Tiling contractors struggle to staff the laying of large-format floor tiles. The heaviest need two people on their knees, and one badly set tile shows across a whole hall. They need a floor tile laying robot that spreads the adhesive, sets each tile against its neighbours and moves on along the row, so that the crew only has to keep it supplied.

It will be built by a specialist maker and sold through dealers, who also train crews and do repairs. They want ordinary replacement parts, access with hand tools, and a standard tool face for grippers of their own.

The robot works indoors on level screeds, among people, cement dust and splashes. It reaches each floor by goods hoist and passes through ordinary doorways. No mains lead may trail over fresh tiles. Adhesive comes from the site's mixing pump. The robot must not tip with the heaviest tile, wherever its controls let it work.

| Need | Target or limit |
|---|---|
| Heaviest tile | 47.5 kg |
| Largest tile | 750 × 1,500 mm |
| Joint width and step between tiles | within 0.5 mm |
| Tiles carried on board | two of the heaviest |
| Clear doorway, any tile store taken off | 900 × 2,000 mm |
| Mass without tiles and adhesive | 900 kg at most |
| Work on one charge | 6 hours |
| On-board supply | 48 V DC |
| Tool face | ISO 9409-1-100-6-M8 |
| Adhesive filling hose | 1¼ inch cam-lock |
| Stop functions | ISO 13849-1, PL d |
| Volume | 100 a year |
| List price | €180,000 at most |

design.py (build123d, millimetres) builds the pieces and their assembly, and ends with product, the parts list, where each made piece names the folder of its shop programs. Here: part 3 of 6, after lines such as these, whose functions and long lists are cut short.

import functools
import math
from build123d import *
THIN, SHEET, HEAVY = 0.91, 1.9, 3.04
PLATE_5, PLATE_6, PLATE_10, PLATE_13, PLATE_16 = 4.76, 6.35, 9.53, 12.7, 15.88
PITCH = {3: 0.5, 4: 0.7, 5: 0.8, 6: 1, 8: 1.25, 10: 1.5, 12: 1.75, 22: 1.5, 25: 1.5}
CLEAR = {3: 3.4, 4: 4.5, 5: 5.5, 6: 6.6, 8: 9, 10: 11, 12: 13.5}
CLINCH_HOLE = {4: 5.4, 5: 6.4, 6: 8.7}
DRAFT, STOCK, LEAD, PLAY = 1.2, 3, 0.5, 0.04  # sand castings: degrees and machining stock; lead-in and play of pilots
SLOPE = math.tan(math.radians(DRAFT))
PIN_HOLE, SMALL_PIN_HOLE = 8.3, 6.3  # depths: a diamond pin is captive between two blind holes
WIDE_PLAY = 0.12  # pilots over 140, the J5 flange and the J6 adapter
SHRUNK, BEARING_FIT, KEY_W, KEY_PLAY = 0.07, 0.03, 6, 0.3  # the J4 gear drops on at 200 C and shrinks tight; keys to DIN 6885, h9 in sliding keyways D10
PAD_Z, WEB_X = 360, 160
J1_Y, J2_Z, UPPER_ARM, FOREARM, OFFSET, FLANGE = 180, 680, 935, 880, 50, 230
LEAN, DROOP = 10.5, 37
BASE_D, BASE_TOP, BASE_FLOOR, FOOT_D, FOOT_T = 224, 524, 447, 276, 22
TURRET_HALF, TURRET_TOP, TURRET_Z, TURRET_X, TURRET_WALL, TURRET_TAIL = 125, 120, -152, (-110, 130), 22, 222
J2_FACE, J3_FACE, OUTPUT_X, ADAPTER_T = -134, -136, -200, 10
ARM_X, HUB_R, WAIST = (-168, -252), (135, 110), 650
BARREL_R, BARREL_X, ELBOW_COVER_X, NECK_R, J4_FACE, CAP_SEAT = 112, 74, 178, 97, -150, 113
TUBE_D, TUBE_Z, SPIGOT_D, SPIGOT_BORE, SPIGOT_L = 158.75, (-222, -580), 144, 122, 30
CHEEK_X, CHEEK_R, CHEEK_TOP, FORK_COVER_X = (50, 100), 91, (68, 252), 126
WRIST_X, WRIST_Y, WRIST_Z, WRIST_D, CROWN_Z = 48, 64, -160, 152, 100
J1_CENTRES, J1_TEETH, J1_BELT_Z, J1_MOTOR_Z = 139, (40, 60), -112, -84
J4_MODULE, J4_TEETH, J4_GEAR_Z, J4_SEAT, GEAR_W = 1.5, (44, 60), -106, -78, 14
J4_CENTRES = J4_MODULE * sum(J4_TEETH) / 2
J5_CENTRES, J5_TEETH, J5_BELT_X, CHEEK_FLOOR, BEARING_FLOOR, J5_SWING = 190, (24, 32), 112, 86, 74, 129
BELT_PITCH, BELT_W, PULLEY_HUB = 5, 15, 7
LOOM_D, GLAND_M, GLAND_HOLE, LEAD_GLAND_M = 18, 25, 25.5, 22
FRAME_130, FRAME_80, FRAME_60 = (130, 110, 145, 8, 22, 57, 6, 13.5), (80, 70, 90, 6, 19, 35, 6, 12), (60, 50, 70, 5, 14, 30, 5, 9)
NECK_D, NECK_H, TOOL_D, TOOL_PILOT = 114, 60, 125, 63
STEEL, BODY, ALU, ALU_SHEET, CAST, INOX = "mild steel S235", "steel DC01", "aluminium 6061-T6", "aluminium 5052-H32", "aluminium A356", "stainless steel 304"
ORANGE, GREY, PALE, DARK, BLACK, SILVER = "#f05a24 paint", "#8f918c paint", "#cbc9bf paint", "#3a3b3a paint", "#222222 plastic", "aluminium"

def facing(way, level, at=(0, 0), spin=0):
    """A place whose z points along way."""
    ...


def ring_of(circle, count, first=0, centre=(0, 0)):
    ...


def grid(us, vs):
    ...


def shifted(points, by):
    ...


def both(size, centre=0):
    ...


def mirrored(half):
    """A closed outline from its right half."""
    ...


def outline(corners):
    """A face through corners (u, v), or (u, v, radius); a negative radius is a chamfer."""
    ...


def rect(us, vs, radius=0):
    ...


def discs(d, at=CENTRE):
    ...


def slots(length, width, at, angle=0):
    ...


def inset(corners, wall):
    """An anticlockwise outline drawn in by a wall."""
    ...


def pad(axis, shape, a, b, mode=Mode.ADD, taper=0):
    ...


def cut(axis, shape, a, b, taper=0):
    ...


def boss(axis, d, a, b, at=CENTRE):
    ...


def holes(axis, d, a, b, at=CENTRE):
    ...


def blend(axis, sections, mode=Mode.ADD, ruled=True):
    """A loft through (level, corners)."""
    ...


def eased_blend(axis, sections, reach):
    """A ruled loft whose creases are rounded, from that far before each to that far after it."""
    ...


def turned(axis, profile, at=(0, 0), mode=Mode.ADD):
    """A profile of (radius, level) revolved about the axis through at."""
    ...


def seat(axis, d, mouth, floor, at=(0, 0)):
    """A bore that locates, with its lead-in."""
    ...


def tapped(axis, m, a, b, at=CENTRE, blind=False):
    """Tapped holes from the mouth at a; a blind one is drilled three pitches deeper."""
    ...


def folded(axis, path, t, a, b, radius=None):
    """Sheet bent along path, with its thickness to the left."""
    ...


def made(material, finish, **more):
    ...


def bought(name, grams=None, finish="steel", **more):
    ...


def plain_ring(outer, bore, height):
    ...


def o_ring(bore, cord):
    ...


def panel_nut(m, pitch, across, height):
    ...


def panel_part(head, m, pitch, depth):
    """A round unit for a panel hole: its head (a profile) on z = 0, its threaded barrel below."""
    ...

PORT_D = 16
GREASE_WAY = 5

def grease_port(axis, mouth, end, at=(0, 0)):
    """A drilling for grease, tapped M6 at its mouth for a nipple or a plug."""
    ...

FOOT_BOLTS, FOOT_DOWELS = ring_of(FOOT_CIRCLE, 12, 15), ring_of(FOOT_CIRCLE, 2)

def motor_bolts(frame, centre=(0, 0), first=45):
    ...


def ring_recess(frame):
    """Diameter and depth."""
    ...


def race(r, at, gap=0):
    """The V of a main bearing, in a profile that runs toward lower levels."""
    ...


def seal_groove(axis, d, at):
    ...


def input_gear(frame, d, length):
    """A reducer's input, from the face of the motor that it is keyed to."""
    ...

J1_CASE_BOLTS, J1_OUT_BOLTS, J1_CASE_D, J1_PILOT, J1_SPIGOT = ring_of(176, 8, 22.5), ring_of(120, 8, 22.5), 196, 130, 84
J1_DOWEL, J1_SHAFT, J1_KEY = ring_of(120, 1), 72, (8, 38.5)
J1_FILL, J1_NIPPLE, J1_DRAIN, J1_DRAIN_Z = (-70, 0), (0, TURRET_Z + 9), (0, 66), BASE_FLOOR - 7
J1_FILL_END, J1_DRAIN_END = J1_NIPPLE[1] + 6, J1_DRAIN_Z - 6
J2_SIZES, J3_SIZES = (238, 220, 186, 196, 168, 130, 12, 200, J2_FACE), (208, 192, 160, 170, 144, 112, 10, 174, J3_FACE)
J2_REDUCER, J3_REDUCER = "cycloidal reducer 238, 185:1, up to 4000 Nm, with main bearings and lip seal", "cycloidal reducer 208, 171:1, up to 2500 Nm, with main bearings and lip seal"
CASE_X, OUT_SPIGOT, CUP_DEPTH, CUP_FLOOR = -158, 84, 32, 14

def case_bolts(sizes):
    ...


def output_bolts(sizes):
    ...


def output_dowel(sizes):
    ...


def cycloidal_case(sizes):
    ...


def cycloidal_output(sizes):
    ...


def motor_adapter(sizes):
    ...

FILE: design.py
@made(ALU, SILVER)
def make_j2_adapter():
    return motor_adapter(J2_SIZES)


@bought("ORING 183x2", finish="black rubber")
def make_j2_o_ring():
    return o_ring(183, 2)


@bought(J3_REDUCER, 4800, "blackened steel")
def make_j3_case():
    return cycloidal_case(J3_SIZES)


@bought(J3_REDUCER, 7700)
def make_j3_output():
    return cycloidal_output(J3_SIZES)


@bought(J3_REDUCER, 450)
def make_j3_input():
    return input_gear(FRAME_130, 36, 80)


@made(ALU, SILVER)
def make_j3_adapter():
    return motor_adapter(J3_SIZES)


@bought("ORING 157x2", finish="black rubber")
def make_j3_o_ring():
    return o_ring(157, 2)


# J4, about the forearm axis
J4_REDUCER = "hollow strain wave reducer size 45, 190 across, 160:1, up to 1140 Nm, with cable tube, lip seals and crossed roller bearing for 1120 Nm of tilt"
J4_CASE_BOLTS, J4_OUT_BOLTS, J4_PILOT, J4_SPIGOT, J4_OUT, J4_SHAFT, J4_KEY = ring_of(176, 8, 22.5), ring_of(92, 8), 130, 60, -200, 52, 28.5
J4_DOWEL, J4_TUBE, J4_SEAL_D, CHAMBER_Z = ring_of(92, 1, 22.5), 35, 47, (J4_SEAT - 10, J4_SEAT)


@bought(J4_REDUCER, 3900)
def make_j4_case():
    pilot = J4_PILOT / 2 - PLAY / 2
    with BuildPart() as part:
        turned("z", [(26.05, J4_FACE + 20), (26.05, J4_FACE + 10), (56.05, J4_FACE + 10), (56.05, -167), (66.05, -167), *race(66, -184, 0.05), (66.05, J4_OUT + 4), (78, J4_OUT + 4, -1), (78, J4_FACE - 16),
                     (95, J4_FACE - 16, -1), (95, J4_FACE), (pilot, J4_FACE), (pilot, J4_FACE + 20, -1)])
        seal_groove("z", J4_PILOT, J4_FACE + 7)
        holes("z", CLEAR[6], J4_FACE - 16, J4_FACE, J4_CASE_BOLTS)
    return part.part


@bought(J4_REDUCER, 3300)
def make_j4_output():
    spigot = J4_SPIGOT / 2 - PLAY / 2
    with BuildPart() as part:
        turned("z", [(36.3, J4_FACE + 9), (56, J4_FACE + 9), (56, -168), (66, -168), *race(66, -184), (66, J4_OUT), (spigot, J4_OUT), (spigot, J4_OUT - 5, -LEAD),
                     (15, J4_OUT - 5, 3), (15, CHAMBER_Z[1], 1.5), (J4_TUBE / 2, CHAMBER_Z[1], -LEAD), (J4_TUBE / 2, -170), (36.3, -170)])  # the tube keeps the loom off the input shaft
        holes("z", 8.02, J4_OUT, J4_OUT + PIN_HOLE, J4_DOWEL)
        tapped("z", 8, J4_OUT, J4_OUT + 18, J4_OUT_BOLTS)
    return part.part


@bought(J4_REDUCER, 1100)
def make_j4_input():
    with BuildPart() as part:
        turned("z", [(20, -169.9), (36, -169.9), (36, J4_FACE + 9.9), (J4_SHAFT / 2, J4_FACE + 9.9), (J4_SHAFT / 2, J4_GEAR_Z + GEAR_W, -LEAD), (20, J4_GEAR_Z + GEAR_W)])
        pad("z", rect((22, J4_KEY), both(2.98)), J4_GEAR_Z, J4_GEAR_Z + GEAR_W - 1)  # key
    return part.part


@bought("ORING 127x2", finish="black rubber")
def make_j4_o_ring():
    return o_ring(127, 2)


@bought("radial shaft seal 35 x 47 x 7, NBR", 10, "black rubber", material="rubber NBR")
def make_j4_seal():
    return plain_ring(J4_SEAL_D, J4_TUBE, 7)


@bought("grease nipple DIN 71412 A M6", 4, "zinc steel")
def make_grease_nipple():
    return panel_part([(4, 0), (4, 3), (2.3, 4), (2.3, 6), (3.2, 8), (2, 10), (0, 10)], 6, 1, 6)


BACKLASH, PINION_HUB_D, PINION_HUB = 0.08, 32, 9


def spur_gear(teeth, bore, key_top, hub=0):
    """Involute teeth of 20 degrees, one on +x; keyway 6 to DIN 6885."""
    pitch = J4_MODULE * teeth / 2
    base, root, tip = pitch * math.cos(math.radians(20)), pitch - 1.25 * J4_MODULE, pitch + J4_MODULE
    involute = lambda r: math.tan(a := math.acos(min(base / r, 1))) - a
    half = lambda r: (math.pi * J4_MODULE / 2 - BACKLASH) / (2 * pitch) + involute(pitch) - involute(r)
    polar = lambda r, a: (r * math.cos(a), r * math.sin(a))
    step, flank = 2 * math.pi / teeth, (root, pitch, tip)
    arcs = lambda a: ([polar(r, a - half(r)) for r in flank], [polar(tip, a + k * half(tip)) for k in (-1, 0, 1)], [polar(r, a + half(r)) for r in reversed(flank)],
                      [polar(root, a + t) for t in (half(root), step / 2, step - half(root))])
    with BuildPart() as part:
        pad("z", Face(Wire([Edge.make_three_point_arc(*points) for k in range(teeth) for points in arcs(k * step)])), 0, GEAR_W)
        if hub:
            boss("z", PINION_HUB_D, GEAR_W, GEAR_W + hub)
            tapped("y", 4, PINION_HUB_D / 2, bore / 2 - 1, [(0, GEAR_W + hub / 2)])
        seat("z", bore, GEAR_W + hub if hub else 0, 0 if hub else GEAR_W)
        cut("z", rect((0, key_top + KEY_PLAY), both(KEY_W / 2)), 0, GEAR_W + hub)
    return part.part


@made("alloy steel 42CrMo4", "steel")
def make_j4_pinion():
    return spur_gear(J4_TEETH[0], FRAME_80[4] + PLAY / 2, FRAME_80[7], PINION_HUB)


@made("alloy steel 42CrMo4", "steel")
def make_j4_gear():
    return spur_gear(J4_TEETH[1], J4_SHAFT - SHRUNK, J4_KEY)


# J5, along x through the wrist centre
J5_REDUCER = "hat-type strain wave reducer size 40, 170 across, 160:1, 580 Nm on average, up to 840 Nm, with crossed roller bearing and lip seals"
J5_CASE_BOLTS, J5_OUT_BOLTS, J5_PILOT, J5_SPIGOT, J5_DOWEL = ring_of(158, 12, 15), ring_of(122, 16, 11.25), 144, 70, ring_of(122, 1, 180)
J5_OUT, J5_RIM, J5_BACK, J5_OUT_D, GENERATOR_D, GENERATOR_X = WRIST_X + 11, CHEEK_FLOOR + 11, CHEEK_FLOOR + 17, 138, 100, (66, 88)
# The output's screws stand outside the wave generator. A flange takes them, and the wrist is screwed to it from within.
WRIST_BOLTS, WRIST_DOWEL, WRIST_PILOT, STUB_D, STUB_BOLTS = ring_of(100, 8, 22.5), ring_of(100, 1), 84, 50, ring_of(36, 4, 45)
WRIST_WALL_X, ACCESS_D, J5_HEADS, J5_HEAD_D = 34, 17, WRIST_X + 6.5, 11


@bought(J5_REDUCER, 1700)
def make_j5_case():
    pilot, output = J5_PILOT / 2 - PLAY / 2, J5_OUT_D / 2
    with BuildPart() as part:
        turned("x", [(9.55, J5_BACK), (9.55, J5_RIM), (output + 0.05, J5_RIM), *race(output, CHEEK_FLOOR + 5, 0.05), (output + 0.05, CHEEK_FLOOR - 8), (pilot, CHEEK_FLOOR - 8, -1), (pilot, CHEEK_FLOOR),
                     (85, CHEEK_FLOOR), (85, J5_RIM, -1), (72, J5_RIM), (72, J5_BACK, -1)])
        holes("x", CLEAR[6], CHEEK_FLOOR, J5_RIM, J5_CASE_BOLTS)
    return part.part


@bought(J5_REDUCER, 1900)
def make_j5_output():
    spigot, output, bore = J5_SPIGOT / 2 - PLAY / 2, J5_OUT_D / 2, GENERATOR_D / 2 + 0.3
    with BuildPart() as part:
        turned("x", [(0, GENERATOR_X[0] - 1), (bore, GENERATOR_X[0] - 1), (bore, J5_RIM - 0.5), (output, J5_RIM - 0.5), *race(output, CHEEK_FLOOR + 5), (output, J5_OUT, -LEAD), (spigot, J5_OUT),
                     (spigot, J5_OUT - 3, -LEAD), (0, J5_OUT - 3)])
        tapped("x", 6, J5_OUT, J5_OUT + 14, J5_OUT_BOLTS)
        holes("x", 5.02, J5_OUT, J5_OUT + SMALL_PIN_HOLE, J5_DOWEL)
    return part.part


@bought(J5_REDUCER, 900)
def make_j5_input():
    (a, b), r = GENERATOR_X, GENERATOR_D / 2
    with BuildPart() as part:
        turned("x", [(0, a), (r, a), (r, b), (14, b), (14, J5_RIM - 0.1), (9.5, J5_RIM - 0.1), (9.5, J5_BELT_X + 7.5, -LEAD), (0, J5_BELT_X + 7.5)])
        pad("x", rect((0, FRAME_80[7]), both(2.98)), J5_BELT_X - 7.5, J5_BELT_X + 5.5)  # key
    return part.part


@made("steel C45", "blackened steel")
def make_j5_flange():
    bore, spigot = J5_SPIGOT / 2, WRIST_PILOT / 2 - WIDE_PLAY / 2
    with BuildPart() as part:
        turned("x", [(bore, WRIST_X - 3, -LEAD), (spigot, WRIST_X - 3, -LEAD), (spigot, WRIST_X), (J5_OUT_D / 2, WRIST_X, -LEAD), (J5_OUT_D / 2, J5_OUT, -LEAD), (bore, J5_OUT, -LEAD)])
        holes("x", CLEAR[6], WRIST_X, J5_OUT, J5_OUT_BOLTS)
        holes("x", J5_HEAD_D, WRIST_X, J5_HEADS, J5_OUT_BOLTS)
        tapped("x", 8, WRIST_X, J5_OUT, WRIST_BOLTS)
        holes("x", 4.98, J5_OUT - SMALL_PIN_HOLE, J5_OUT, J5_DOWEL)
        holes("x", 7.98, WRIST_X, J5_OUT, WRIST_DOWEL)
    return part.part


@bought("blanking plug 17, flush, push-in", 1, BLACK, material="TPE")
def make_access_plug():
    r = ACCESS_D / 2
    with BuildPart() as part:
        turned("z", [(0, -6), (r, -6, -1), (r, 0), (r - 2, 0), (r - 2, -4), (0, -4)])
    return part.part


# J6, below the wrist centre
J6_REDUCER = "strain wave reducer 134, 100:1, up to 230 Nm, with crossed roller bearing and lip seal"
J6_CASE_BOLTS, J6_OUT_BOLTS, J6_PILOT, J6_SPIGOT, J6_FACE, J6_OUT, J6_MOTOR_Z = ring_of(108, 8, 22.5), ring_of(48, 8, 22.5), 84, 30, -174, -208, -156
J6_DOWEL = ring_of(52, 1)


@bought(J6_REDUCER, 1050)
def make_j6_case():
    pilot = J6_PILOT / 2 - PLAY / 2
    with BuildPart() as part:
        turned("z", [(37.05, J6_FACE + 5), *race(37, -192, 0.05), (37.05, -200), (61, -200, -1), (67, J6_FACE), (pilot, J6_FACE), (pilot, J6_FACE + 5, -LEAD)])
        holes("z", CLEAR[5], -200, J6_FACE, J6_CASE_BOLTS)
    return part.part


@bought(J6_REDUCER, 800)
def make_j6_output():
    spigot = J6_SPIGOT / 2 - PLAY / 2
    with BuildPart() as part:
        turned("z", [(0, -188.5), (16.3, -188.5), (16.3, J6_FACE + 3), (37, J6_FACE + 3), *race(37, -192), (37, J6_OUT), (spigot, J6_OUT), (spigot, J6_OUT - 4, -LEAD), (0, J6_OUT - 4)])
        tapped("z", 6, J6_OUT, J6_OUT + 13, J6_OUT_BOLTS)
        holes("z", 5.02, J6_OUT, J6_OUT + SMALL_PIN_HOLE, J6_DOWEL)
    return part.part


@bought(J6_REDUCER, 110)
def make_j6_input():
    return input_gear(FRAME_60, 32, 32)


def pulley_r(teeth):
    return teeth * BELT_PITCH / (2 * math.pi) - 0.57


PULLEY_HALF, PULLEY_RIM = BELT_W / 2 + 0.5, 1.5
PULLEY_SCREW = -PULLEY_HALF - PULLEY_RIM - PULLEY_HUB / 2


def pulley(teeth, bore, key, key_top):
    """Without flanges, so that the belt slides on."""
    r, half = pulley_r(teeth), PULLEY_HALF
    with BuildPart() as part:
        boss("z", 2 * r, -half, half)
        holes("z", 3.1, -half, half, ring_of(2 * r - 1.2, teeth))
        holes("z", bore, -half, half)
        cut("z", rect((0, key_top + KEY_PLAY), both(key / 2)), -half, half)
    return part.part


def input_pulley(teeth, shaft, key, key_top, side):
    """Slides onto a reducer's keyed input, so that no press loads its bearings; a set screw sunk under a tooth gap, on that side, holds it."""
    with BuildPart() as part:
        add(pulley(teeth, shaft + PLAY, key, key_top))
        tapped("y", 4, side * pulley_r(teeth), side * (shaft / 2 - 1))
    return part.part


def motor_pulley(teeth, frame):
    """Its flanges guide the belt; a set screw in its hub holds it on the keyed shaft."""
    shaft, end = frame[4], PULLEY_HALF + PULLEY_RIM
    with BuildPart() as part:
        add(pulley(teeth, shaft + PLAY / 2, *frame[6:]))
        for side in (1, -1):
            boss("z", 2 * pulley_r(teeth) + 6, side * PULLEY_HALF, side * end)
        boss("z", shaft + 13, -end - PULLEY_HUB, -end)
        holes("z", shaft + PLAY / 2, -end - PULLEY_HUB, end)
        cut("z", rect((0, frame[7] + KEY_PLAY), both(frame[6] / 2)), -end - PULLEY_HUB, end)
        tapped("y", 4, shaft / 2 + 6.5, shaft / 2 - 1, [(0, PULLEY_SCREW)])
    return part.part


def belt(teeth, centres):
    """Round a pulley at the origin and one on +y."""
    radii = [pulley_r(n) for n in teeth]
    lean = math.asin((radii[0] - radii[1]) / centres)
    loop = lambda t: mirrored([((radii[0] + t) * (1 + math.sin(lean)) / math.cos(lean), -radii[0] - t, radii[0] + t), ((radii[1] + t) * (1 - math.sin(lean)) / math.cos(lean), centres + radii[1] + t, radii[1] + t)])
    with BuildPart() as part:
        pad("z", loop(1.8), -BELT_W / 2, BELT_W / 2)
        cut("z", loop(0), -BELT_W / 2, BELT_W / 2)
    return part.part


@bought("timing pulley HTD 40-5M-15, flanged, bore 22 with keyway", 150, SILVER)
def make_j1_pinion_pulley():
    return motor_pulley(J1_TEETH[0], FRAME_130)


@bought("timing pulley HTD 60-5M-15, bore 72 with keyway", 170, SILVER)
def make_j1_pulley():
    return input_pulley(J1_TEETH[1], J1_SHAFT, *J1_KEY, 1)


@bought("timing belt HTD 530-5M-15", 30, "black rubber", material="rubber")
def make_j1_belt():
    return belt(J1_TEETH[::-1], J1_CENTRES)


@bought("timing pulley HTD 24-5M-15, flanged, bore 19 with keyway", 55, SILVER)
def make_j5_pinion_pulley():
    return motor_pulley(J5_TEETH[0], FRAME_80)


@bought("timing pulley HTD 32-5M-15, bore 19 with keyway", 70, SILVER)
def make_j5_pulley():
    return input_pulley(J5_TEETH[1], FRAME_80[4], *FRAME_80[6:], -1)


@bought("timing belt HTD 520-5M-15", 30, "black rubber", material="rubber")
def make_j5_belt():
    return belt(J5_TEETH[::-1], J5_CENTRES)


@bought("cable gland M22x1.5 for 6 to 14", 16, "#b9bcc4 plastic")
def make_gland():
    with BuildPart() as part:
        add(panel_part([(14, 0), (14, 5), (12, 5), (13, 8), (13, 18, 5), (0, 18)], LEAD_GLAND_M, PITCH[LEAD_GLAND_M], 10))
        holes("z", 14.5, -10, 18)
    return part.part


@bought("cable gland M25x1.5 for 13 to 18", 22, BLACK)
def make_loom_gland():
    with BuildPart() as part:
        add(panel_part([(15.5, 0), (15.5, 5), (14, 5), (15, 8), (15, 18, 4), (0, 18)], 25, 1.5, 9))
        holes("z", LOOM_D + 0.5, -9, 18)
    return part.part


@bought("lock nut M25x1.5 for cable glands", 7, BLACK)
def make_gland_nut():
    return panel_nut(25, 1.5, 30, 5)


# ---------------------------------------------------------------- Arm castings
# Each has a function for the casting as poured, with its stock, and one for the machined piece.

def drafted(corners, a, b):
    """A body drawn from the parting at x = 0 to both sides."""
    for end in (a, b):
        pad("x", corners, 0, end, taper=DRAFT)


def ridged(level, sense):
    """Gives an end that faces along z its draft from the parting at x = 0."""
    cut("y", [(-120, level - sense * 120 * SLOPE), (0, level), (120, level - sense * 120 * SLOPE), (120, level + sense * 9), (-120, level + sense * 9)], -250, 250)


def hub_end(r, lean, at=0, sense=-1):
    """The corner of an outline whose end is a circle of radius r and whose side leans in by that angle."""
    a = math.radians(lean)
    return (r * (1 + math.sin(a)) / math.cos(a), at + sense * r, r)


# Zero marks
ZERO_D, ZERO_DEPTH = 4, 6
ZERO = {
    "base": [facing("-y", -BASE_D / 2, (0, BASE_TOP - 16))],
    "turret": [facing("-y", 2.2 - TURRET_HALF, (0, TURRET_Z + 10)), facing("-y", -129.8, (-122, 0))],
    "upper arm": [facing("-y", 0.3 - r, (-186, z)) for r, z in zip(HUB_R, (0, UPPER_ARM))],
    "elbow": [facing("-z", 2.4 - BARREL_R, (-122, 0)), facing("+y", NECK_R - OFFSET, (0, J4_FACE + 9))],
    "forearm": [facing("+y", 95, (0, -187))],
    "wrist": [facing("-x", -WRIST_D / 2, (0, WRIST_Z + 6))],
    "tool": [facing("-x", -TOOL_D / 2, (0, 11))],
}
J5_ZERO = [(0, -55)]  # a straight pin through the far cheek, under its cover


def zero_holes(link):
    add([Cylinder(ZERO_D / 2, 2 * ZERO_DEPTH, mode=Mode.PRIVATE).moved(place) for place in ZERO[link]], mode=Mode.SUBTRACT)


@bought("blanking plug 4, push-in", 1, "#f05a24 plastic", material="TPE")
def make_zero_plug():
    with BuildPart() as part:
        turned("z", [(0, -5), (ZERO_D / 2, -5, -LEAD), (ZERO_D / 2, 0), (4, 0), (4, 2, -LEAD), (0, 2)])
    return part.part


BASE_WEB, BASE_BORE, FOOT_TOP = BASE_FLOOR - 20, 204, PAD_Z + FOOT_T


def base_outer():
    r, foot, bore = BASE_D / 2 + STOCK, FOOT_D / 2 + 1.8, BASE_BORE / 2 - STOCK
    with BuildPart() as part:
        turned("z", [(0, PAD_Z - STOCK), (foot - 0.55, PAD_Z - STOCK), (foot, FOOT_TOP + STOCK), (r + 3, FOOT_TOP + STOCK, 4), (r, BASE_TOP + STOCK), (bore, BASE_TOP + STOCK), (bore - 3, BASE_FLOOR + STOCK, 4), (0, BASE_FLOOR + STOCK)])
    return part.part


def base_core():
    r = BASE_BORE / 2 - STOCK - 4
    with BuildPart() as part:
        turned("z", [(0, PAD_Z - 50), (r - 1, PAD_Z - 50), (r + 0.5, PAD_Z - STOCK + 5), (r - 1, BASE_WEB - STOCK, 4), (0, BASE_WEB - STOCK)])
    return part.part


@made(CAST, SILVER)
def make_arm_base():
    r, bore = BASE_D / 2, BASE_BORE / 2
    with BuildPart() as part:
        turned("z", [(FOOT_D / 2, PAD_Z, -1), (FOOT_D / 2, FOOT_TOP, -1), (r, FOOT_TOP), (r, BASE_TOP, -1), (106, BASE_TOP, -1), (106, BASE_TOP - 9), (bore, BASE_TOP - 9), (bore, BASE_FLOOR), (J1_SPIGOT / 2, BASE_FLOOR, -LEAD),
                     (J1_SPIGOT / 2, BASE_WEB, -LEAD), (bore - 4, BASE_WEB), (bore - 4, PAD_Z, -1)])
        holes("z", CLEAR[12], PAD_Z, FOOT_TOP, FOOT_BOLTS)
        holes("z", 8.02, PAD_Z, PAD_Z + PIN_HOLE, FOOT_DOWELS)
        holes("z", CLEAR[10], BASE_WEB, BASE_FLOOR, J1_OUT_BOLTS)
        holes("z", 7.98, BASE_FLOOR - PIN_HOLE, BASE_FLOOR, J1_DOWEL)
        holes("z", GREASE_WAY, BASE_FLOOR, J1_DRAIN_END, [J1_DRAIN])
        grease_port("y", r, J1_DRAIN[1], (0, J1_DRAIN_Z))
        zero_holes("base")
    return part.part


WALL_X = TURRET_X[0] + TURRET_WALL
GUSSET = [(TURRET_X[0], TURRET_Z - 5.9), (TURRET_X[1], TURRET_Z - 1.6), (TURRET_X[1], -136), (-62, TURRET_TOP - 2, 30), (TURRET_X[0], TURRET_TOP)]
TURRET_PLAN = [(TURRET_X[0], -TURRET_HALF), (TURRET_X[1], 5 - TURRET_HALF, 30), (TURRET_X[1], 60, 60), (92, TURRET_TAIL - 11, 12), (TURRET_X[0], TURRET_TAIL)]
PLATE_TOP, TURRET_WAY, POST_SEAT_D = -128, 84, 22
MOTOR_POSTS, POST_SEAT, HOOD_SCREWS = grid(both(73), (152, 196)), -135, [(-98, 98), (-98, -95), (45, 105)]
SHAFT_WELL_D, SHAFT_WELL_Z = 36, J1_MOTOR_Z - FRAME_130[5] - 4  # under the J1 motor's shaft
EYE_AT, EYE_SEAT, EYE_SEAT_X = (-119, 0), 127, -100


def turret_casting():
    x0, x1 = TURRET_X
    with BuildPart() as part:
        pad("y", GUSSET, -TURRET_HALF, TURRET_TAIL)
        cut("z", [(x0, 17 - TURRET_HALF), (x1, 12.5 - TURRET_HALF), (x1, TURRET_TAIL), (x0, TURRET_TAIL)], -120, TURRET_TOP)
        pad("z", TURRET_PLAN, -200, 200, Mode.INTERSECT)
        with BuildPart(mode=Mode.SUBTRACT):
            pad("y", [(x0, -129), (x1, -134), (x1, -119), (x0, -119)], -TURRET_HALF, TURRET_TAIL)
            pad("z", [(x0, 17 - TURRET_HALF), (x1, 12.5 - TURRET_HALF), (x1, TURRET_TAIL), (x0, TURRET_TAIL)], -140, -110, Mode.INTERSECT)
        pad("x", [(-TURRET_HALF, -140), (TURRET_HALF, -140), (TURRET_HALF, TURRET_TOP, 14), (-TURRET_HALF, TURRET_TOP)], x0, WALL_X, taper=DRAFT)
        turned("x", [(0, J2_FACE - STOCK), (127, J2_FACE - STOCK), (131, x0), (116, WALL_X), (0, WALL_X)])
        turned("x", [(0, J2_FACE - STOCK), (97, J2_FACE - STOCK), (96, x0), (97, WALL_X), (0, WALL_X)], mode=Mode.SUBTRACT)
    return part.part


@made(CAST, SILVER)
def make_turret():
    with BuildPart() as part:
        add(turret_casting())
        cut("z", rect((-150, 150), (-150, 250)), TURRET_Z, TURRET_Z - 20)
        cut("x", rect(both(150), both(150)), J2_FACE, J2_FACE - STOCK)
        seat("x", J2_SIZES[7], J2_FACE, WALL_X)
        seat("z", J1_PILOT, TURRET_Z, TURRET_Z + 6)
        holes("z", TURRET_WAY, TURRET_Z, -120)
        holes("z", POST_SEAT_D, POST_SEAT, -120, MOTOR_POSTS)
        tapped("z", 6, POST_SEAT, TURRET_Z, MOTOR_POSTS)
        tapped("z", 10, TURRET_Z, -124, J1_CASE_BOLTS)
        tapped("x", 8, J2_FACE, J2_FACE + 20, case_bolts(J2_SIZES), True)
        tapped("x", 5, WALL_X, WALL_X - 12, HOOD_SCREWS, True)
        holes("z", SHAFT_WELL_D, SHAFT_WELL_Z, -120, [(0, J1_CENTRES)])
        holes("z", GREASE_WAY, TURRET_Z, J1_FILL_END, [J1_FILL])
        grease_port("x", TURRET_X[0], J1_FILL[0], J1_NIPPLE)
        cut("x", rect(both(50), (EYE_SEAT, 140)), J2_FACE, EYE_SEAT_X)
        tapped("z", 10, EYE_SEAT, J2_SIZES[7] / 2 - 1, [EYE_AT])
        zero_holes("turret")
    return part.part


@bought("lifting eye bolt DIN 580 M10", 110, "zinc steel")
def make_lifting_eye():
    with BuildPart() as part:
        add(panel_part([(12.5, 0), (12.5, 4), (7, 8), (0, 8)], 10, 1.5, 17))
        with Locations(facing("+x", 0, (0, 23))):
            Torus(17.5, 4.8)
    return part.part


@made(STEEL, "zinc steel")
def make_j1_motor_plate():
    with BuildPart() as part:
        pad("z", rect(both(84), (J1_CENTRES - 67, J1_CENTRES + 69), 6), J1_MOTOR_Z - PLATE_10, J1_MOTOR_Z)
        holes("z", FRAME_130[1] + 0.6, J1_MOTOR_Z - PLATE_10, J1_MOTOR_Z, [(0, J1_CENTRES)])
        cut("z", slots(11, 7, MOTOR_POSTS, 90), J1_MOTOR_Z - PLATE_10, J1_MOTOR_Z)  # the belt is tensioned in these
        tapped("z", 8, J1_MOTOR_Z, J1_MOTOR_Z - PLATE_10, motor_bolts(FRAME_130, (0, J1_CENTRES)))
    return part.part


@made(ALU, SILVER)
def make_motor_post():
    with BuildPart() as part:
        turned("z", [(3.3, POST_SEAT), (9, POST_SEAT, -LEAD), (9, J1_MOTOR_Z - PLATE_10, -LEAD), (3.3, J1_MOTOR_Z - PLATE_10)])
    return part.part


# Moulded covers: each has a function for its outer form, which the cavity takes.
COVER_WALL, COVER_DRAFT, COVER_X = 3, 1, (WALL_X + SHEET, 120, 152)
COVER_SIDE = [(-TURRET_HALF - 1, -143, 10), (219, -148, 26), (264, -85, 52), (267, 21, 62), (213, 120, 47), (-20, 129, 200), (-TURRET_HALF - 1, TURRET_TOP + 2, 14)]
COVER_FACE = [(-104, -124, 12), (60, -97, 30), (196, -72, 12), (197, -2, 12), (80, 60, 70), (-38, 119, 20), (-104, 115, 12)]
HUMP, HUMP_X, TURRET_GLANDS = [(-62, 100), (34, 100), (20, 164, 18), (-54, 164, 18)], 112, [(147, 102), (184, 101)]
POST_END, WELL_D = 118, 10
COVER_FILLET, SHUT_OFF, TOOL_EDGE = 2, math.tan(math.radians(3.5)), 260  # the steps of a rim lean, and the core runs out through them to the edge of the mould


def turret_cover_form(wall):
    """The cover's outside, or what lies a wall within it."""
    x0, x1, x2 = COVER_X
    taper = (x1 - x0) * math.tan(math.radians(COVER_DRAFT))
    sections = [(x0, inset(COVER_SIDE, wall)), (x1 - 0.7 * wall, inset(COVER_SIDE, wall + taper)), (x2 - 3 - 0.9 * wall, inset(COVER_FACE, wall / 2)), (x2 - wall, inset(COVER_FACE, 8 + wall / 6))]
    with BuildPart() as part:
        pad("x", inset(HUMP, wall), x0, HUMP_X - wall, taper=COVER_DRAFT)  # runs out at the rim
        fillet(part.edges().group_by(Axis.X)[-1].filter_by(lambda edge: edge.center().Z > HUMP[0][1] + 10), 6 - wall)
        hump = part.part
        with BuildPart() as hood:
            eased_blend("x", sections, COVER_FILLET) if wall else blend("x", sections)
        fillet(new_edges(hump, hood.part, combined=part.part), COVER_FILLET + wall)
        cut("x", discs(WELL_D + 1.6 * wall, HOOD_SCREWS), POST_END + COVER_WALL - wall, x2, taper=-COVER_DRAFT)
    return part.part


def turret_cover_relief():
    """What clears the turret's gusset and floor."""
    x1, rim, inner, run = TURRET_X[1], COVER_X[0], 16.5 - TURRET_HALF, 30
    with BuildPart() as part:
        pad("y", [(rim, -TOOL_EDGE), (x1 + 2, -TOOL_EDGE), (x1 + 2, -136), (rim, TURRET_TOP + 33)], -TOOL_EDGE, 0)
        pad("z", [(rim, -TOOL_EDGE), (x1 + 5, -TOOL_EDGE), (x1 + 5, inner - 2 - run * SHUT_OFF), (x1 + 5 - run, inner - 2), (rim + run, inner), (rim, inner + run * SHUT_OFF)], -TOOL_EDGE, TOOL_EDGE, Mode.INTERSECT)
        pad("z", inset(TURRET_PLAN, -1.5), -TOOL_EDGE, PLATE_TOP + 2)
    return part.part


@made("ABS", BLACK)
def make_turret_cover():
    with BuildPart() as part:
        add(turret_cover_form(0) - turret_cover_form(COVER_WALL))
        add(turret_cover_relief(), mode=Mode.SUBTRACT)
        holes("x", CLEAR[5], POST_END, POST_END + COVER_WALL, HOOD_SCREWS)
    return part.part


@made(ALU_SHEET, "#222222 paint")
def make_turret_gland_plate():
    """Closes the cover beside the turret's wall. A ledge inside and an ear outside carry the looms' cleats."""
    a, b = WALL_X, WALL_X + SHEET
    with BuildPart() as part:
        pad("x", COVER_SIDE, a, b)
        pad("x", HUMP, a, b)
        cut("x", [(-140, -160), (TURRET_TAIL + 2, -160), (TURRET_TAIL + 2, PLATE_TOP), (17.5 - TURRET_HALF, PLATE_TOP), (17.5 - TURRET_HALF, 140), (-140, 140)], a, b)
        cut("x", rect(both(84), (-140, 84), 20), a, b)
        holes("x", CLEAR[5], a, b, HOOD_SCREWS)
        holes("x", GLAND_HOLE, a, b, TURRET_GLANDS)
        folded("y", [(a, TURRET_TOP), (a, LEDGE_Z - SHEET), (LEDGE_AT[0] + CLEAT_L / 2, LEDGE_Z - SHEET)], SHEET, *both(CLEAT_SEAT / 2, LEDGE_AT[1]))
        with BuildPart(mode=Mode.PRIVATE) as ear:
            folded("z", [(LOOM_EAR_X - CLEAT_L / 2, 0), (a, 0), (a, -CLEAT_SEAT)], SHEET, *both(CLEAT_SEAT / 2))
        add(ear.part.moved(LOOM_EAR))
        add([Cylinder(CLINCH_HOLE[CLEAT_M] / 2, 3 * SHEET, mode=Mode.PRIVATE).moved(place) for place in (LEDGE_CLEAT, EAR_CLEAT)], mode=Mode.SUBTRACT)
    return part.part


@made(ALU, SILVER)
def make_cover_post():
    a, b = COVER_X[0], POST_END
    with BuildPart() as part:
        turned("x", [(0, a), (6.35, a, -LEAD), (6.35, b, -LEAD), (0, b)])
        tapped("x", 5, a, a + 12, blind=True)
        tapped("x", 5, b, b - 12, blind=True)
    return part.part


@bought("ROD M5x20")
def make_stud():
    with BuildPart() as part:
        boss("z", 5, -20, 0)
    return part.part


ARM_LEANS = (3.8, 3.6)
HUB_POCKETS, HUB_FLOOR, CAP_SCREWS = (176, 156), -222, [ring_of(194, 4, 45), ring_of(174, 4, 45, (0, UPPER_ARM))]
HUBS = ((0, 0), (0, UPPER_ARM))
CHANNEL, ARM_RIBS, ARM_RIM, ARM_WEB = (136, 812), (360, 580), 13, 8
ARM_WINDOWS = [rect((-20, 102), (165, 245), 20), rect(both(40), (445, 525), 30), rect(both(48), (708, 785), 25)]  # for the core's prints and the glands

MIDDLE_SCREWS = grid((0,), (290, 415)) + grid(both(18), (152,))
FIXTURE_TAPS = [(-5, 185), (85, 205), *grid(both(20), (505, 745))]  # in the back wall: they hold the casting on the mill, and are plugged afterwards
ARM_GLANDS = [(14, 745), (-23, 745)]


def arm_width(z):
    """Half the upper arm's width at the parting."""
    lower, upper = (math.radians(a) for a in ARM_LEANS)
    return max(HUB_R[0] / math.cos(lower) - z * math.tan(lower), HUB_R[1] / math.cos(upper) - (UPPER_ARM - z) * math.tan(upper))


def arm_band(z0, z1, rim, r):
    return mirrored([(arm_width(z) - rim, z, 600 if z == WAIST else r) for z in sorted({z0, z1, *([WAIST] if z0 < WAIST < z1 else [])})])


def on_rear_edge(x, z):
    """A place on the upper arm's rear edge, square to its lean and draft."""
    y0, z0, _ = hub_end(HUB_R[0], ARM_LEANS[0])
    y = y0 + (arm_width(WAIST) - y0) * (z - z0) / (WAIST - z0) - (ARM_X[0] + STOCK - x) * SLOPE / math.cos(math.radians(ARM_LEANS[0]))
    return Pos(x, y, z) * Rot(ARM_LEANS[0] - 90, 0, 0) * Rot(0, -DRAFT, 0)


# The looms enter in the arm's own plane and leave the turret beside it, so their clamped ends pass each other at every angle of J2
EDGE_GLANDS = [on_rear_edge(x, 335) for x in (-192, -228)]
PLATE_SCREWS = [(side * (arm_width(z) - 8.5), z) for z in range(165, 800, 125) for side in (1, -1)]


def upper_arm_outer():
    top, back = ARM_X[0] + STOCK, ARM_X[1]
    with BuildPart() as part:
        pad("x", mirrored([hub_end(HUB_R[0], ARM_LEANS[0]), (arm_width(WAIST), WAIST, 600), hub_end(HUB_R[1], ARM_LEANS[1], UPPER_ARM, 1)]), top, back, taper=DRAFT)
        fillet(part.edges().group_by(Axis.X)[0], 5)
    return part.part


def upper_arm_core():
    """The reducers' recesses and the hollow, on one print. The arm is a closed box against twisting, with two ribs."""
    top, back = ARM_X[0] + STOCK, ARM_X[1]
    with BuildPart() as part:
        for z0, z1 in ((55, ARM_RIBS[0] - 4), (ARM_RIBS[0] + 4, ARM_RIBS[1] - 4), (ARM_RIBS[1] + 4, UPPER_ARM - 70)):
            pad("x", arm_band(z0, z1, ARM_RIM + 3, 8), ARM_X[0] - ARM_WEB, back + ARM_WEB)
        for hub, sizes in zip(HUBS, (J2_SIZES, J3_SIZES)):
            holes("x", sizes[3] + 30, top, back, [hub])
        pad("z", rect((-222, -182), both(58), 12), ARM_RIBS[0] - 5, ARM_RIBS[1] + 5)  # cable way
        for window in ARM_WINDOWS:
            pad("x", window, top, ARM_X[0] - ARM_WEB)
        pad("x", rect(both(150), (-150, UPPER_ARM + 125), 30), top, top + 30, taper=2)
        for hub, sizes in zip(HUBS, (J2_SIZES, J3_SIZES)):
            recess = sizes[3] / 2 + 1
            turned("x", [(0, top), (recess, top), (recess - 1.5, OUTPUT_X + STOCK, 3), (0, OUTPUT_X + STOCK)], hub)
    return part.part


@made(CAST, "#e9e6e2 paint")
def make_upper_arm():
    with BuildPart() as part:
        add(upper_arm_outer() - upper_arm_core())
        cut("x", rect(both(150), (-150, UPPER_ARM + 150)), ARM_X[0], ARM_X[0] + STOCK)
        for hub, sizes, pocket, screws in zip(HUBS, (J2_SIZES, J3_SIZES), HUB_POCKETS, CAP_SCREWS):
            seat("x", sizes[3] + 8, ARM_X[0], OUTPUT_X, hub)
            seat("x", OUT_SPIGOT, OUTPUT_X, HUB_FLOOR, hub)
            holes("x", pocket, ARM_X[1], HUB_FLOOR, [hub])
            holes("x", CLEAR[sizes[6]], HUB_FLOOR, OUTPUT_X, shifted(output_bolts(sizes), hub))
            tapped("x", 4, ARM_X[1], ARM_X[1] + 10, screws, True)
            holes("x", 7.98, OUTPUT_X - PIN_HOLE, OUTPUT_X, shifted(output_dowel(sizes), hub))
        tapped("x", 4, ARM_X[0], ARM_X[0] - 10, PLATE_SCREWS, True)
        tapped("x", 4, ARM_X[0], ARM_X[0] - ARM_WEB, MIDDLE_SCREWS)
        tapped("x", 8, ARM_X[1], ARM_X[1] + ARM_WEB, FIXTURE_TAPS)
        add([Cylinder(GLAND_M / 2, 40, mode=Mode.PRIVATE).moved(place) for place in EDGE_GLANDS], mode=Mode.SUBTRACT)  # tapped M25x1.5
        add([Cylinder(CLEAT_M / 2, 40, mode=Mode.PRIVATE).moved(place) for place in FENCE_TAPS], mode=Mode.SUBTRACT)  # tapped M6
        zero_holes("upper arm")
    return part.part


@made(ALU_SHEET, "#cfcfd6 paint")
def make_arm_plate():
    with BuildPart() as part:
        pad("x", arm_band(CHANNEL[0] - 12, CHANNEL[1] + 12, 2, 14), ARM_X[0], ARM_X[0] + SHEET)
        holes("x", CLEAR[4], ARM_X[0], ARM_X[0] + SHEET, PLATE_SCREWS + MIDDLE_SCREWS)
        holes("x", GLAND_HOLE, ARM_X[0], ARM_X[0] + SHEET, ARM_GLANDS)
    return part.part


def hub_cap(k):
    """Closes a hub's pocket on the far side."""
    with BuildPart() as part:
        boss("x", HUB_POCKETS[k] + 32, ARM_X[1] - SHEET, ARM_X[1], [HUBS[k]])
        holes("x", CLEAR[4], ARM_X[1] - SHEET, ARM_X[1], CAP_SCREWS[k])
    return part.part


@made(ALU_SHEET, "#cfcfd6 paint")
def make_shoulder_cap():
    return hub_cap(0)


@made(ALU_SHEET, "#cfcfd6 paint")
def make_elbow_hub_cap():
    return hub_cap(1)


J4_AXIS, J4_MOTOR = (0, -OFFSET), (0, -OFFSET - J4_CENTRES)
TOWER = [(0, -48), (-73, -52, 8), (-73, -199, 72), (73, -199, 72), (73, -52, 8)]
UPRIGHT = Rot(DROOP, 0, 0)  # from the level frame of the cap's seat to the elbow's
COVER_R, LOBE, LOBE_X, RIM_D, RIM_WAY = BARREL_R - 1, rect((60, 162), (-27, 51), 17), BARREL_X + 14, 215.3, 254
COVER_PORT, COVER_DRAIN = (Rot(angle, 0, 0) * Pos(x, 0, COVER_R - (x - BARREL_X) * math.tan(math.radians(COVER_DRAFT))) * Rot(0, COVER_DRAFT, 0) for angle, x in ((86, 114), (139, 159)))
ELBOW_SCREWS, ELBOW_GLANDS = [(100, -12), (96, 30)], [(138, 29), (138, -5)]
J3_SEAT_END, MOTOR_SEAT = -96, rect(both(43), both(43, J4_MOTOR[1]), 10)
TOP_SCREWS = [(0, -158), (-68, -30), (68, -30)]
NIPPLE, NIPPLE_X = (J4_MOTOR[1] + 4, J4_GEAR_Z + GEAR_W / 2), TOWER[1][0]  # greases the J4 gears
J4_DRAIN, J4_DRAIN_Y = (0, J4_FACE + 23), NECK_R - OFFSET  # air and old grease come out under the neck, across both gears from the nipple
J4_RECESS_D, J4_RECESS_DEPTH = ring_recess(FRAME_80)


def cover_screws(r):
    """Round the rim that the cover sits on, z outward."""
    return [Rot(angle, 0, 0) * Pos(BARREL_X + 7, 0, r) for angle in (5, 125, 245)]


def rim_z(y, height):
    """Where the level plane of the cap's seat cuts the elbow."""
    return (height + y * math.sin(math.radians(DROOP))) / math.cos(math.radians(DROOP))


def elbow_outer():
    top = CAP_SEAT + STOCK + 2
    with BuildPart() as part:
        drafted([(-210, -118, 14), (0, -118), (0, rim_z(0, top)), (-210, rim_z(-210, top))], -80, 80)
        pad("z", TOWER, -130, 150, Mode.INTERSECT)
        drafted(rect((-205, -170), (-84, -46), 5), -17, 17)  # pad for the rating plate
        pad("x", Rot(0, 0, BARREL_PAD_TURN) * outline(rect(both(CLEAT_L / 2), (NECK_R, BARREL_PAD_R), 3)), 0, -BARREL_PAD_L, taper=DRAFT)  # pad for the looms' cleat
        turned("x", [(0, J3_FACE - STOCK), (BARREL_R - 139 * SLOPE, J3_FACE - STOCK), (BARREL_R, 0), (BARREL_R - (NECK_R + 1) * SLOPE, NECK_R + 1), (0, NECK_R + 1)])
        turned("z", [(0, J4_FACE - 6), (NECK_R, J4_FACE - 6), (NECK_R, -122, 12), (64, -72), (0, -70)], J4_AXIS)
        ridged(J4_FACE - STOCK - 2, -1)
    return part.part


def elbow_core():
    with BuildPart() as part:
        pad("z", inset(TOWER, 10), J4_SEAT + STOCK, 200)
        pad("x", [(-230, -90), (-63, -90), (-63, rim_z(-63, CAP_SEAT + 45)), (-230, rim_z(-230, CAP_SEAT + 45))], -80, 80, Mode.INTERSECT)
        turned("x", [(0, J3_FACE - STOCK), (83, J3_FACE - STOCK), (83, -112), (101, -100), (101, 46), (93, 56), (93, NECK_R + 1), (0, NECK_R + 1)])
        for a, b in ((J3_FACE - STOCK, -180), (NECK_R + 1, 130)):
            pad("x", rect(both(55), both(55)), a, b, taper=2)  # prints
        holes("z", 120, J4_FACE, CHAMBER_Z[1], [J4_AXIS])  # wall and roof of the gears' grease chamber
        turned("z", [(0, -201), (61, -201), (61, -128), (50.5, -120), (50.5, J4_SEAT - 10), (0, J4_SEAT - 10)], J4_AXIS)
        ridged(-200, -1)
        boss("z", J4_SEAL_D - 2 * STOCK, CHAMBER_Z[0], J4_SEAT + 2 * STOCK, [J4_AXIS])  # the cable tube's way, through the chamber's roof and the tower's floor
        well = J4_SEAT - FRAME_80[5] - 3.5  # under the motor's shaft
        turned("z", [(0, well), (12.5, well), (15, J4_GEAR_Z - 3), (38.5, J4_GEAR_Z - 3), (38.5, J4_SEAT - 10), (31, J4_SEAT - 10), (31, -60), (0, -60)], J4_MOTOR)
    return part.part


def elbow_casting():
    return elbow_outer() - elbow_core()


@made(CAST, SILVER)
def make_elbow():
    with BuildPart() as part:
        add(elbow_casting())
        holes("x", 2 * BARREL_R + 4, J3_FACE, J3_FACE - STOCK)
        turned("x", [(0, LOBE_X), (RIM_D / 2, LOBE_X, -1), (RIM_D / 2, BARREL_X), (RIM_WAY / 2, BARREL_X), (RIM_WAY / 2, NECK_R + 1), (0, NECK_R + 1)], mode=Mode.SUBTRACT)
        add([Cylinder(2, 32, mode=Mode.PRIVATE).moved(place) for place in cover_screws(RIM_D / 2)], mode=Mode.SUBTRACT)
        add(Cylinder(CLEAT_M / 2, 32, mode=Mode.PRIVATE).moved(ELBOW_CLEAT), mode=Mode.SUBTRACT)  # tapped M6
        holes("z", 2 * NECK_R + 4, J4_FACE, J4_FACE - 10, [J4_AXIS])
        cut("x", [(-230, rim_z(-230, CAP_SEAT)), (20, rim_z(20, CAP_SEAT)), (20, 200), (-230, 200)], -90, 90)
        seat("x", J3_SIZES[7], J3_FACE, J3_SEAT_END)
        seat("z", J4_PILOT, J4_FACE, J4_FACE + 22, J4_AXIS)
        cut("z", MOTOR_SEAT, J4_SEAT, J4_SEAT + STOCK + 1)
        holes("z", FRAME_80[1], J4_SEAT, J4_SEAT - 10, [J4_MOTOR])
        holes("z", J4_RECESS_D, J4_SEAT, J4_SEAT - J4_RECESS_DEPTH, [J4_MOTOR])
        holes("z", J4_SEAL_D, CHAMBER_Z[0], CHAMBER_Z[0] + 7, [J4_AXIS])
        holes("x", 5, NIPPLE_X, -30, [NIPPLE])
        holes("x", 6, NIPPLE_X, NIPPLE_X + 8, [NIPPLE])
        grease_port("y", J4_DRAIN_Y, 0, J4_DRAIN)
        zero_holes("elbow")
        tapped("x", 8, J3_FACE, J3_FACE + 20.5, case_bolts(J3_SIZES), True)
        tapped("x", 4, LOBE_X, LOBE_X - 10, ELBOW_SCREWS, True)
        tapped("z", 6, J4_FACE, J4_FACE + 16, shifted(J4_CASE_BOLTS, J4_AXIS), True)
        tapped("z", 6, J4_SEAT, J4_SEAT - 12, motor_bolts(FRAME_80, J4_MOTOR), True)
        with BuildPart(mode=Mode.PRIVATE) as taps:
            boss("z", 4, CAP_SEAT - 10, CAP_SEAT, TOP_SCREWS)
            boss("z", 3.3, CAP_SEAT - 12.1, CAP_SEAT - 10, TOP_SCREWS)
        add(taps.part.moved(UPRIGHT), mode=Mode.SUBTRACT)
    return part.part


@made("PA12", BLACK)
def make_elbow_cap():
    """In the level frame of its seat."""
    def crown(height, wall):
        return [(-190, CAP_SEAT - wall), (45, CAP_SEAT - wall), (45, height - 38), (-70, height - 2, 200), (-190, height)]

    def drum(wall):
        with BuildPart(mode=Mode.PRIVATE) as upright:
            pad("z", inset(TOWER, wall), -60, 220)
        return upright.part.moved(UPRIGHT.inverse())

    with BuildPart() as part:
        pad("x", crown(155, 0), -80, 80)
        add(drum(0), mode=Mode.INTERSECT)
        with BuildPart(mode=Mode.SUBTRACT):
            pad("x", crown(155 - COVER_WALL, 1), -80, 80)
            add(drum(COVER_WALL + 1), mode=Mode.INTERSECT)
            holes("z", 13, CAP_SEAT - 1, 160, TOP_SCREWS)
        holes("z", 8.5, CAP_SEAT + 4, 160, TOP_SCREWS)
        holes("z", CLEAR[4], CAP_SEAT, 160, TOP_SCREWS)
    return part.part


def elbow_cover_form(wall):
    with BuildSketch() as rim:
        Circle(COVER_R - wall)
        add(outline(inset(LOBE, wall)))
        fillet(rim.vertices().filter_by(lambda corner: 0 < corner.X < COVER_R), 8 + wall)
    with BuildPart() as part:
        pad("x", rim.sketch, BARREL_X, ELBOW_COVER_X - wall, taper=COVER_DRAFT)
        fillet(part.faces().sort_by(Axis.X)[-1].edges(), 8 - wall)
    return part.part


def elbow_cover_relief():
    """The step of the rim under the lobe."""
    with BuildPart() as part:
        pad("z", [(BARREL_X, COVER_R + 1), (LOBE_X, COVER_R + 1 + (LOBE_X - BARREL_X) * SHUT_OFF), (LOBE_X, TOOL_EDGE), (BARREL_X, TOOL_EDGE)], -TOOL_EDGE, TOOL_EDGE)
    return part.part


def elbow_cover_moulding():
    return elbow_cover_form(0) - elbow_cover_form(COVER_WALL) - elbow_cover_relief()


@made("ABS", BLACK)
def make_elbow_cover():
    with BuildPart() as part:
        add(elbow_cover_moulding())
        add([Cylinder(CLEAR[4] / 2, 12, mode=Mode.PRIVATE).moved(place) for place in cover_screws(COVER_R)], mode=Mode.SUBTRACT)
        add([Cylinder(d / 2, 12, mode=Mode.PRIVATE).moved(place) for d, place in ((PORT_D, COVER_PORT), (CLEAR[4], COVER_DRAIN))], mode=Mode.SUBTRACT)
    return part.part


@made(ALU_SHEET, "#222222 paint")
def make_elbow_gland_plate():
    """Closes the back of the cover's lobe."""
    with BuildPart() as part:
        pad("x", inset(LOBE, COVER_WALL + 1), LOBE_X, LOBE_X + SHEET)
        cut("x", rect((50, 88), both(60)), LOBE_X, LOBE_X + SHEET)
        holes("x", CLEAR[4], LOBE_X, LOBE_X + SHEET, ELBOW_SCREWS)
        holes("x", GLAND_HOLE, LOBE_X, LOBE_X + SHEET, ELBOW_GLANDS)
    return part.part


# The tube is bonded to its flange with epoxy. The fork has to come off, so dowels between its screws carry the load without play.
RADIAL_SCREWS, RADIAL_DOWELS = ([first + 45 * k for k in range(8)] for first in (22.5, 0))
SUNK_R = TUBE_D / 2 - 0.4


def radial(profile, levels, angles=RADIAL_SCREWS):
    """Cuts a profile of (radius, distance from the axis) at each of those angles."""
    with BuildPart(mode=Mode.PRIVATE) as tool:
        turned("x", profile)
    add([tool.part.moved(Location((0, 0, z), (0, 0, a))) for z in levels for a in angles], mode=Mode.SUBTRACT)


@made(ALU, SILVER)
def make_forearm_flange():
    top, end, spigot = TUBE_Z[0], TUBE_Z[0] - SPIGOT_L, SPIGOT_D / 2 - WIDE_PLAY / 2
    with BuildPart() as part:
        turned("z", [(80, -176, -LEAD), (95, -176, -1.5), (95, -198, -1.5), (88, -198), (88, -206), (TUBE_D / 2, top), (spigot, top), (spigot, end, -1), (SPIGOT_BORE / 2, end, -LEAD), (SPIGOT_BORE / 2, J4_OUT - 14), (J4_SPIGOT / 2, J4_OUT - 14, -LEAD),
                     (J4_SPIGOT / 2, J4_OUT, -LEAD), (80, J4_OUT)])
        holes("z", CLEAR[8], J4_OUT - 14, J4_OUT, J4_OUT_BOLTS)
        holes("z", 7.98, J4_OUT - PIN_HOLE, J4_OUT, J4_DOWEL)
        zero_holes("forearm")
        radial(rect((0, 3), (54, 74)), [top - SPIGOT_L / 2])
    return part.part


TUBE_WALL_T, TUBE_FLATS, FLAT_DEPTHS = 9.525, (-540, -505), (2, 3)


@made(ALU, SILVER)
def make_forearm_tube():
    top, end = TUBE_Z
    with BuildPart() as part:
        turned("z", rect((TUBE_D / 2 - TUBE_WALL_T, TUBE_D / 2), (end, top)))
        seat("z", SPIGOT_D, top, top - SPIGOT_L - 1)
        seat("z", SPIGOT_D, end, end + SPIGOT_L + 1)
        cut("z", rect(both(40), (-90, FLAT_DEPTHS[0] - TUBE_D / 2)), *TUBE_FLATS)
        cut("z", rect((TUBE_D / 2 - FLAT_DEPTHS[1], 90), both(40)), *TUBE_FLATS)
        radial([(0, 60), (3.3, 60), (3.3, SUNK_R - 3.42), (6.72 + 1.4, SUNK_R + 1.4), (0, SUNK_R + 1.4)], [top - SPIGOT_L / 2, end + SPIGOT_L / 2])
        radial(rect((0, 3.99), (60, 90)), [end + SPIGOT_L / 2], RADIAL_DOWELS)
    return part.part


# The fork and the wrist are drawn about the wrist centre.
FORK_NECK = FOREARM + TUBE_Z[1]
CHEEK = mirrored([hub_end(CHEEK_R + 2, 5.4), (CHEEK_TOP[0] + 2, CHEEK_TOP[1] + 2, 22)])
POCKET_D, POCKET, TUNNEL = 172, rect(both(58), (0, 238), 10), rect(both(43), (J5_CENTRES - 44, J5_CENTRES + 46), 8)
FORK_SCREWS, TENSION_SCREWS = grid(both(74), (88,)) + grid(both(40), (245,)), grid(both(50), both(26, J5_CENTRES))
ROOT_Y, ROOT_PLATE_Z = 52, 169
ROOT_SCREWS = grid(both(14), (ROOT_PLATE_Z,))
CHEEK_ACCESS = [tuple((Rot(DROOP, 0, 0) * Pos(0, *at)).position)[1:] for at in WRIST_BOLTS]  # in line with the wrist's screws when the tool hangs plumb
BEARING_D, BEARING_X, POCKET_FLOORS = 72, (-BEARING_FLOOR, 12 - BEARING_FLOOR), {1: CHEEK_FLOOR, -1: -BEARING_FLOOR}


def fork_neck():
    r, spigot = TUBE_D / 2, SPIGOT_D / 2 + STOCK
    turned("z", [(0, 215), (45, 217), (r, 250, 30), (r, FORK_NECK + 1), (spigot, FORK_NECK + STOCK), (spigot, FORK_NECK + SPIGOT_L + STOCK), (0, FORK_NECK + SPIGOT_L + STOCK + 2)])


def fork_outer():
    with BuildPart() as part:
        drafted(CHEEK, -CHEEK_X[1] - STOCK, CHEEK_X[1] + STOCK)
        fork_neck()
        for side in (1, -1):
            face, floor = side * (CHEEK_X[1] + STOCK), POCKET_FLOORS[side] + side * STOCK
            cut("x", discs(POCKET_D - 6), face, floor, taper=3)
            cut("x", inset(POCKET, STOCK), face, floor, taper=3)
    return part.part


def fork_core():
    gap = CHEEK_X[0]
    with BuildPart() as part:
        drafted(rect(both(125), (-125, 234), 12), -gap - 19, gap + 19)
        cut("x", rect(both(ROOT_Y), (J5_CENTRES - 53, 260), 16), -gap, gap)  # the root round the motor
        for side in (1, -1):
            with BuildPart(mode=Mode.SUBTRACT) as cheek:
                pad("x", CHEEK, side * gap, side * (gap + 20))
                fillet(cheek.faces().sort_by(Axis.X)[-(side < 0)].edges(), 18)
        for side in (1, -1):
            pad("x", TUNNEL, 0, POCKET_FLOORS[side] + side)
            pad("x", TUNNEL, POCKET_FLOORS[side] + side, side * 130, taper=2)
        turned("z", [(0, 225), (40, 225), (40, 246), (SPIGOT_BORE / 2, 268), (SPIGOT_BORE / 2, 378), (0, 380)])
        pad("y", [(-56, 225), (0, 225), (0, 275), (-56, 275)], -12, 12)  # way to the motor's plug
        turned("x", [(0, gap - 1), (J5_PILOT / 2 - 4, gap - 1), (J5_PILOT / 2 - 4, CHEEK_FLOOR + STOCK), (J5_PILOT / 2 - 5, 130), (0, 130)])
        turned("x", [(0, 1 - gap), (28, 1 - gap), (28, -77), (27, -130), (0, -130)])
    return part.part


def fork_casting():
    return fork_outer() - fork_core()


@made(CAST, SILVER)
def make_fork():
    end, spigot = FORK_NECK + SPIGOT_L, SPIGOT_D / 2 - WIDE_PLAY / 2
    with BuildPart() as part:
        add(fork_casting())
        turned("z", [(0, end), (spigot, end, -1), (spigot, FORK_NECK), (90, FORK_NECK), (90, end + 10), (0, end + 10)], mode=Mode.SUBTRACT)
        for side in (1, -1):
            cut("x", rect(both(100), (-100, 270)), side * CHEEK_X[1], side * 110)
            holes("x", POCKET_D, POCKET_FLOORS[side], side * 110)
            cut("x", POCKET, POCKET_FLOORS[side], side * 110)
            tapped("x", 4, side * CHEEK_X[1], side * (CHEEK_X[1] - 11), FORK_SCREWS, True)
        seat("x", J5_PILOT, CHEEK_FLOOR, CHEEK_X[0])
        seat("x", BEARING_D - BEARING_FIT, *BEARING_X)
        holes("x", BEARING_D - 8, BEARING_X[1], -CHEEK_X[0])
        holes("x", ACCESS_D, -BEARING_FLOOR, -CHEEK_X[0], CHEEK_ACCESS)
        tapped("x", 6, CHEEK_FLOOR, CHEEK_FLOOR - 17, J5_CASE_BOLTS, True)
        tapped("x", 5, CHEEK_FLOOR, CHEEK_FLOOR - 15, TENSION_SCREWS, True)
        tapped("y", 4, -ROOT_Y, TUNNEL[0][0], ROOT_SCREWS)
        tapped("x", LEAD_CLEAT_M, -BEARING_FLOOR, 11 - BEARING_FLOOR, [FORK_CLEAT_AT], True)
        radial(rect((0, 3), (54, 74)), [FORK_NECK + SPIGOT_L / 2])
        radial(rect((0, 3.99), (54, 74)), [FORK_NECK + SPIGOT_L / 2], RADIAL_DOWELS)
        holes("x", ZERO_D, -BEARING_FLOOR, -CHEEK_X[0], J5_ZERO)
    return part.part


@made(ALU_SHEET, "#d6d4d2 paint")
def make_root_plate():
    with BuildPart() as part:
        pad("y", rect(both(21), both(11, ROOT_PLATE_Z), 2), -ROOT_Y - THIN, -ROOT_Y)
        holes("y", CLEAR[4], -ROOT_Y - THIN, -ROOT_Y, ROOT_SCREWS)
    return part.part


def fork_cover_form(wall):
    x0, x1 = CHEEK_X[1], FORK_COVER_X
    with BuildPart() as part:
        pad("x", inset(CHEEK, 2 + wall), x0, x1 - wall, taper=COVER_DRAFT)
        fillet(part.faces().sort_by(Axis.X)[-1].edges(), 12 - wall)
        cut("x", discs(8 + 2 * wall, FORK_SCREWS), x0 + COVER_WALL - wall, x1, taper=-COVER_DRAFT)
        if wall:
            cut("x", slots(16, 9, [(y + math.copysign(5, y), z) for y, z in FORK_SCREWS[:2]]), x0, x1, taper=-COVER_DRAFT)  # webs from the wells to the wall
    return part.part


@made("ABS", "#3a3836 plastic")
def make_fork_cover():
    with BuildPart() as part:
        add(fork_cover_form(0) - fork_cover_form(COVER_WALL))
        holes("x", CLEAR[4], CHEEK_X[1], CHEEK_X[1] + COVER_WALL, FORK_SCREWS)
    return part.part


@made(STEEL, "zinc steel")
def make_j5_motor_plate():
    with BuildPart() as part:
        pad("x", rect(both(56), both(43, J5_CENTRES), 9), CHEEK_FLOOR, CHEEK_FLOOR + PLATE_6)
        holes("x", FRAME_80[1] + 0.6, CHEEK_FLOOR, CHEEK_FLOOR + PLATE_6, [(0, J5_CENTRES)])
        cut("x", slots(9.5, CLEAR[5], TENSION_SCREWS, 90), CHEEK_FLOOR, CHEEK_FLOOR + PLATE_6)  # the belt is tensioned in these
        tapped("x", 6, CHEEK_FLOOR, CHEEK_FLOOR + PLATE_6, motor_bolts(FRAME_80, (0, J5_CENTRES)))
    return part.part


WRIST_BEARING = "deep groove ball bearing 6910-2RS, 50 x 72 x 12"


@bought(WRIST_BEARING, 75)
def make_bearing_outer():
    with BuildPart() as part:
        turned("x", [(36, BEARING_X[0]), (36, BEARING_X[1]), (29.05, BEARING_X[1]), *race(29, sum(BEARING_X) / 2, 0.05), (29.05, BEARING_X[0])])
    return part.part
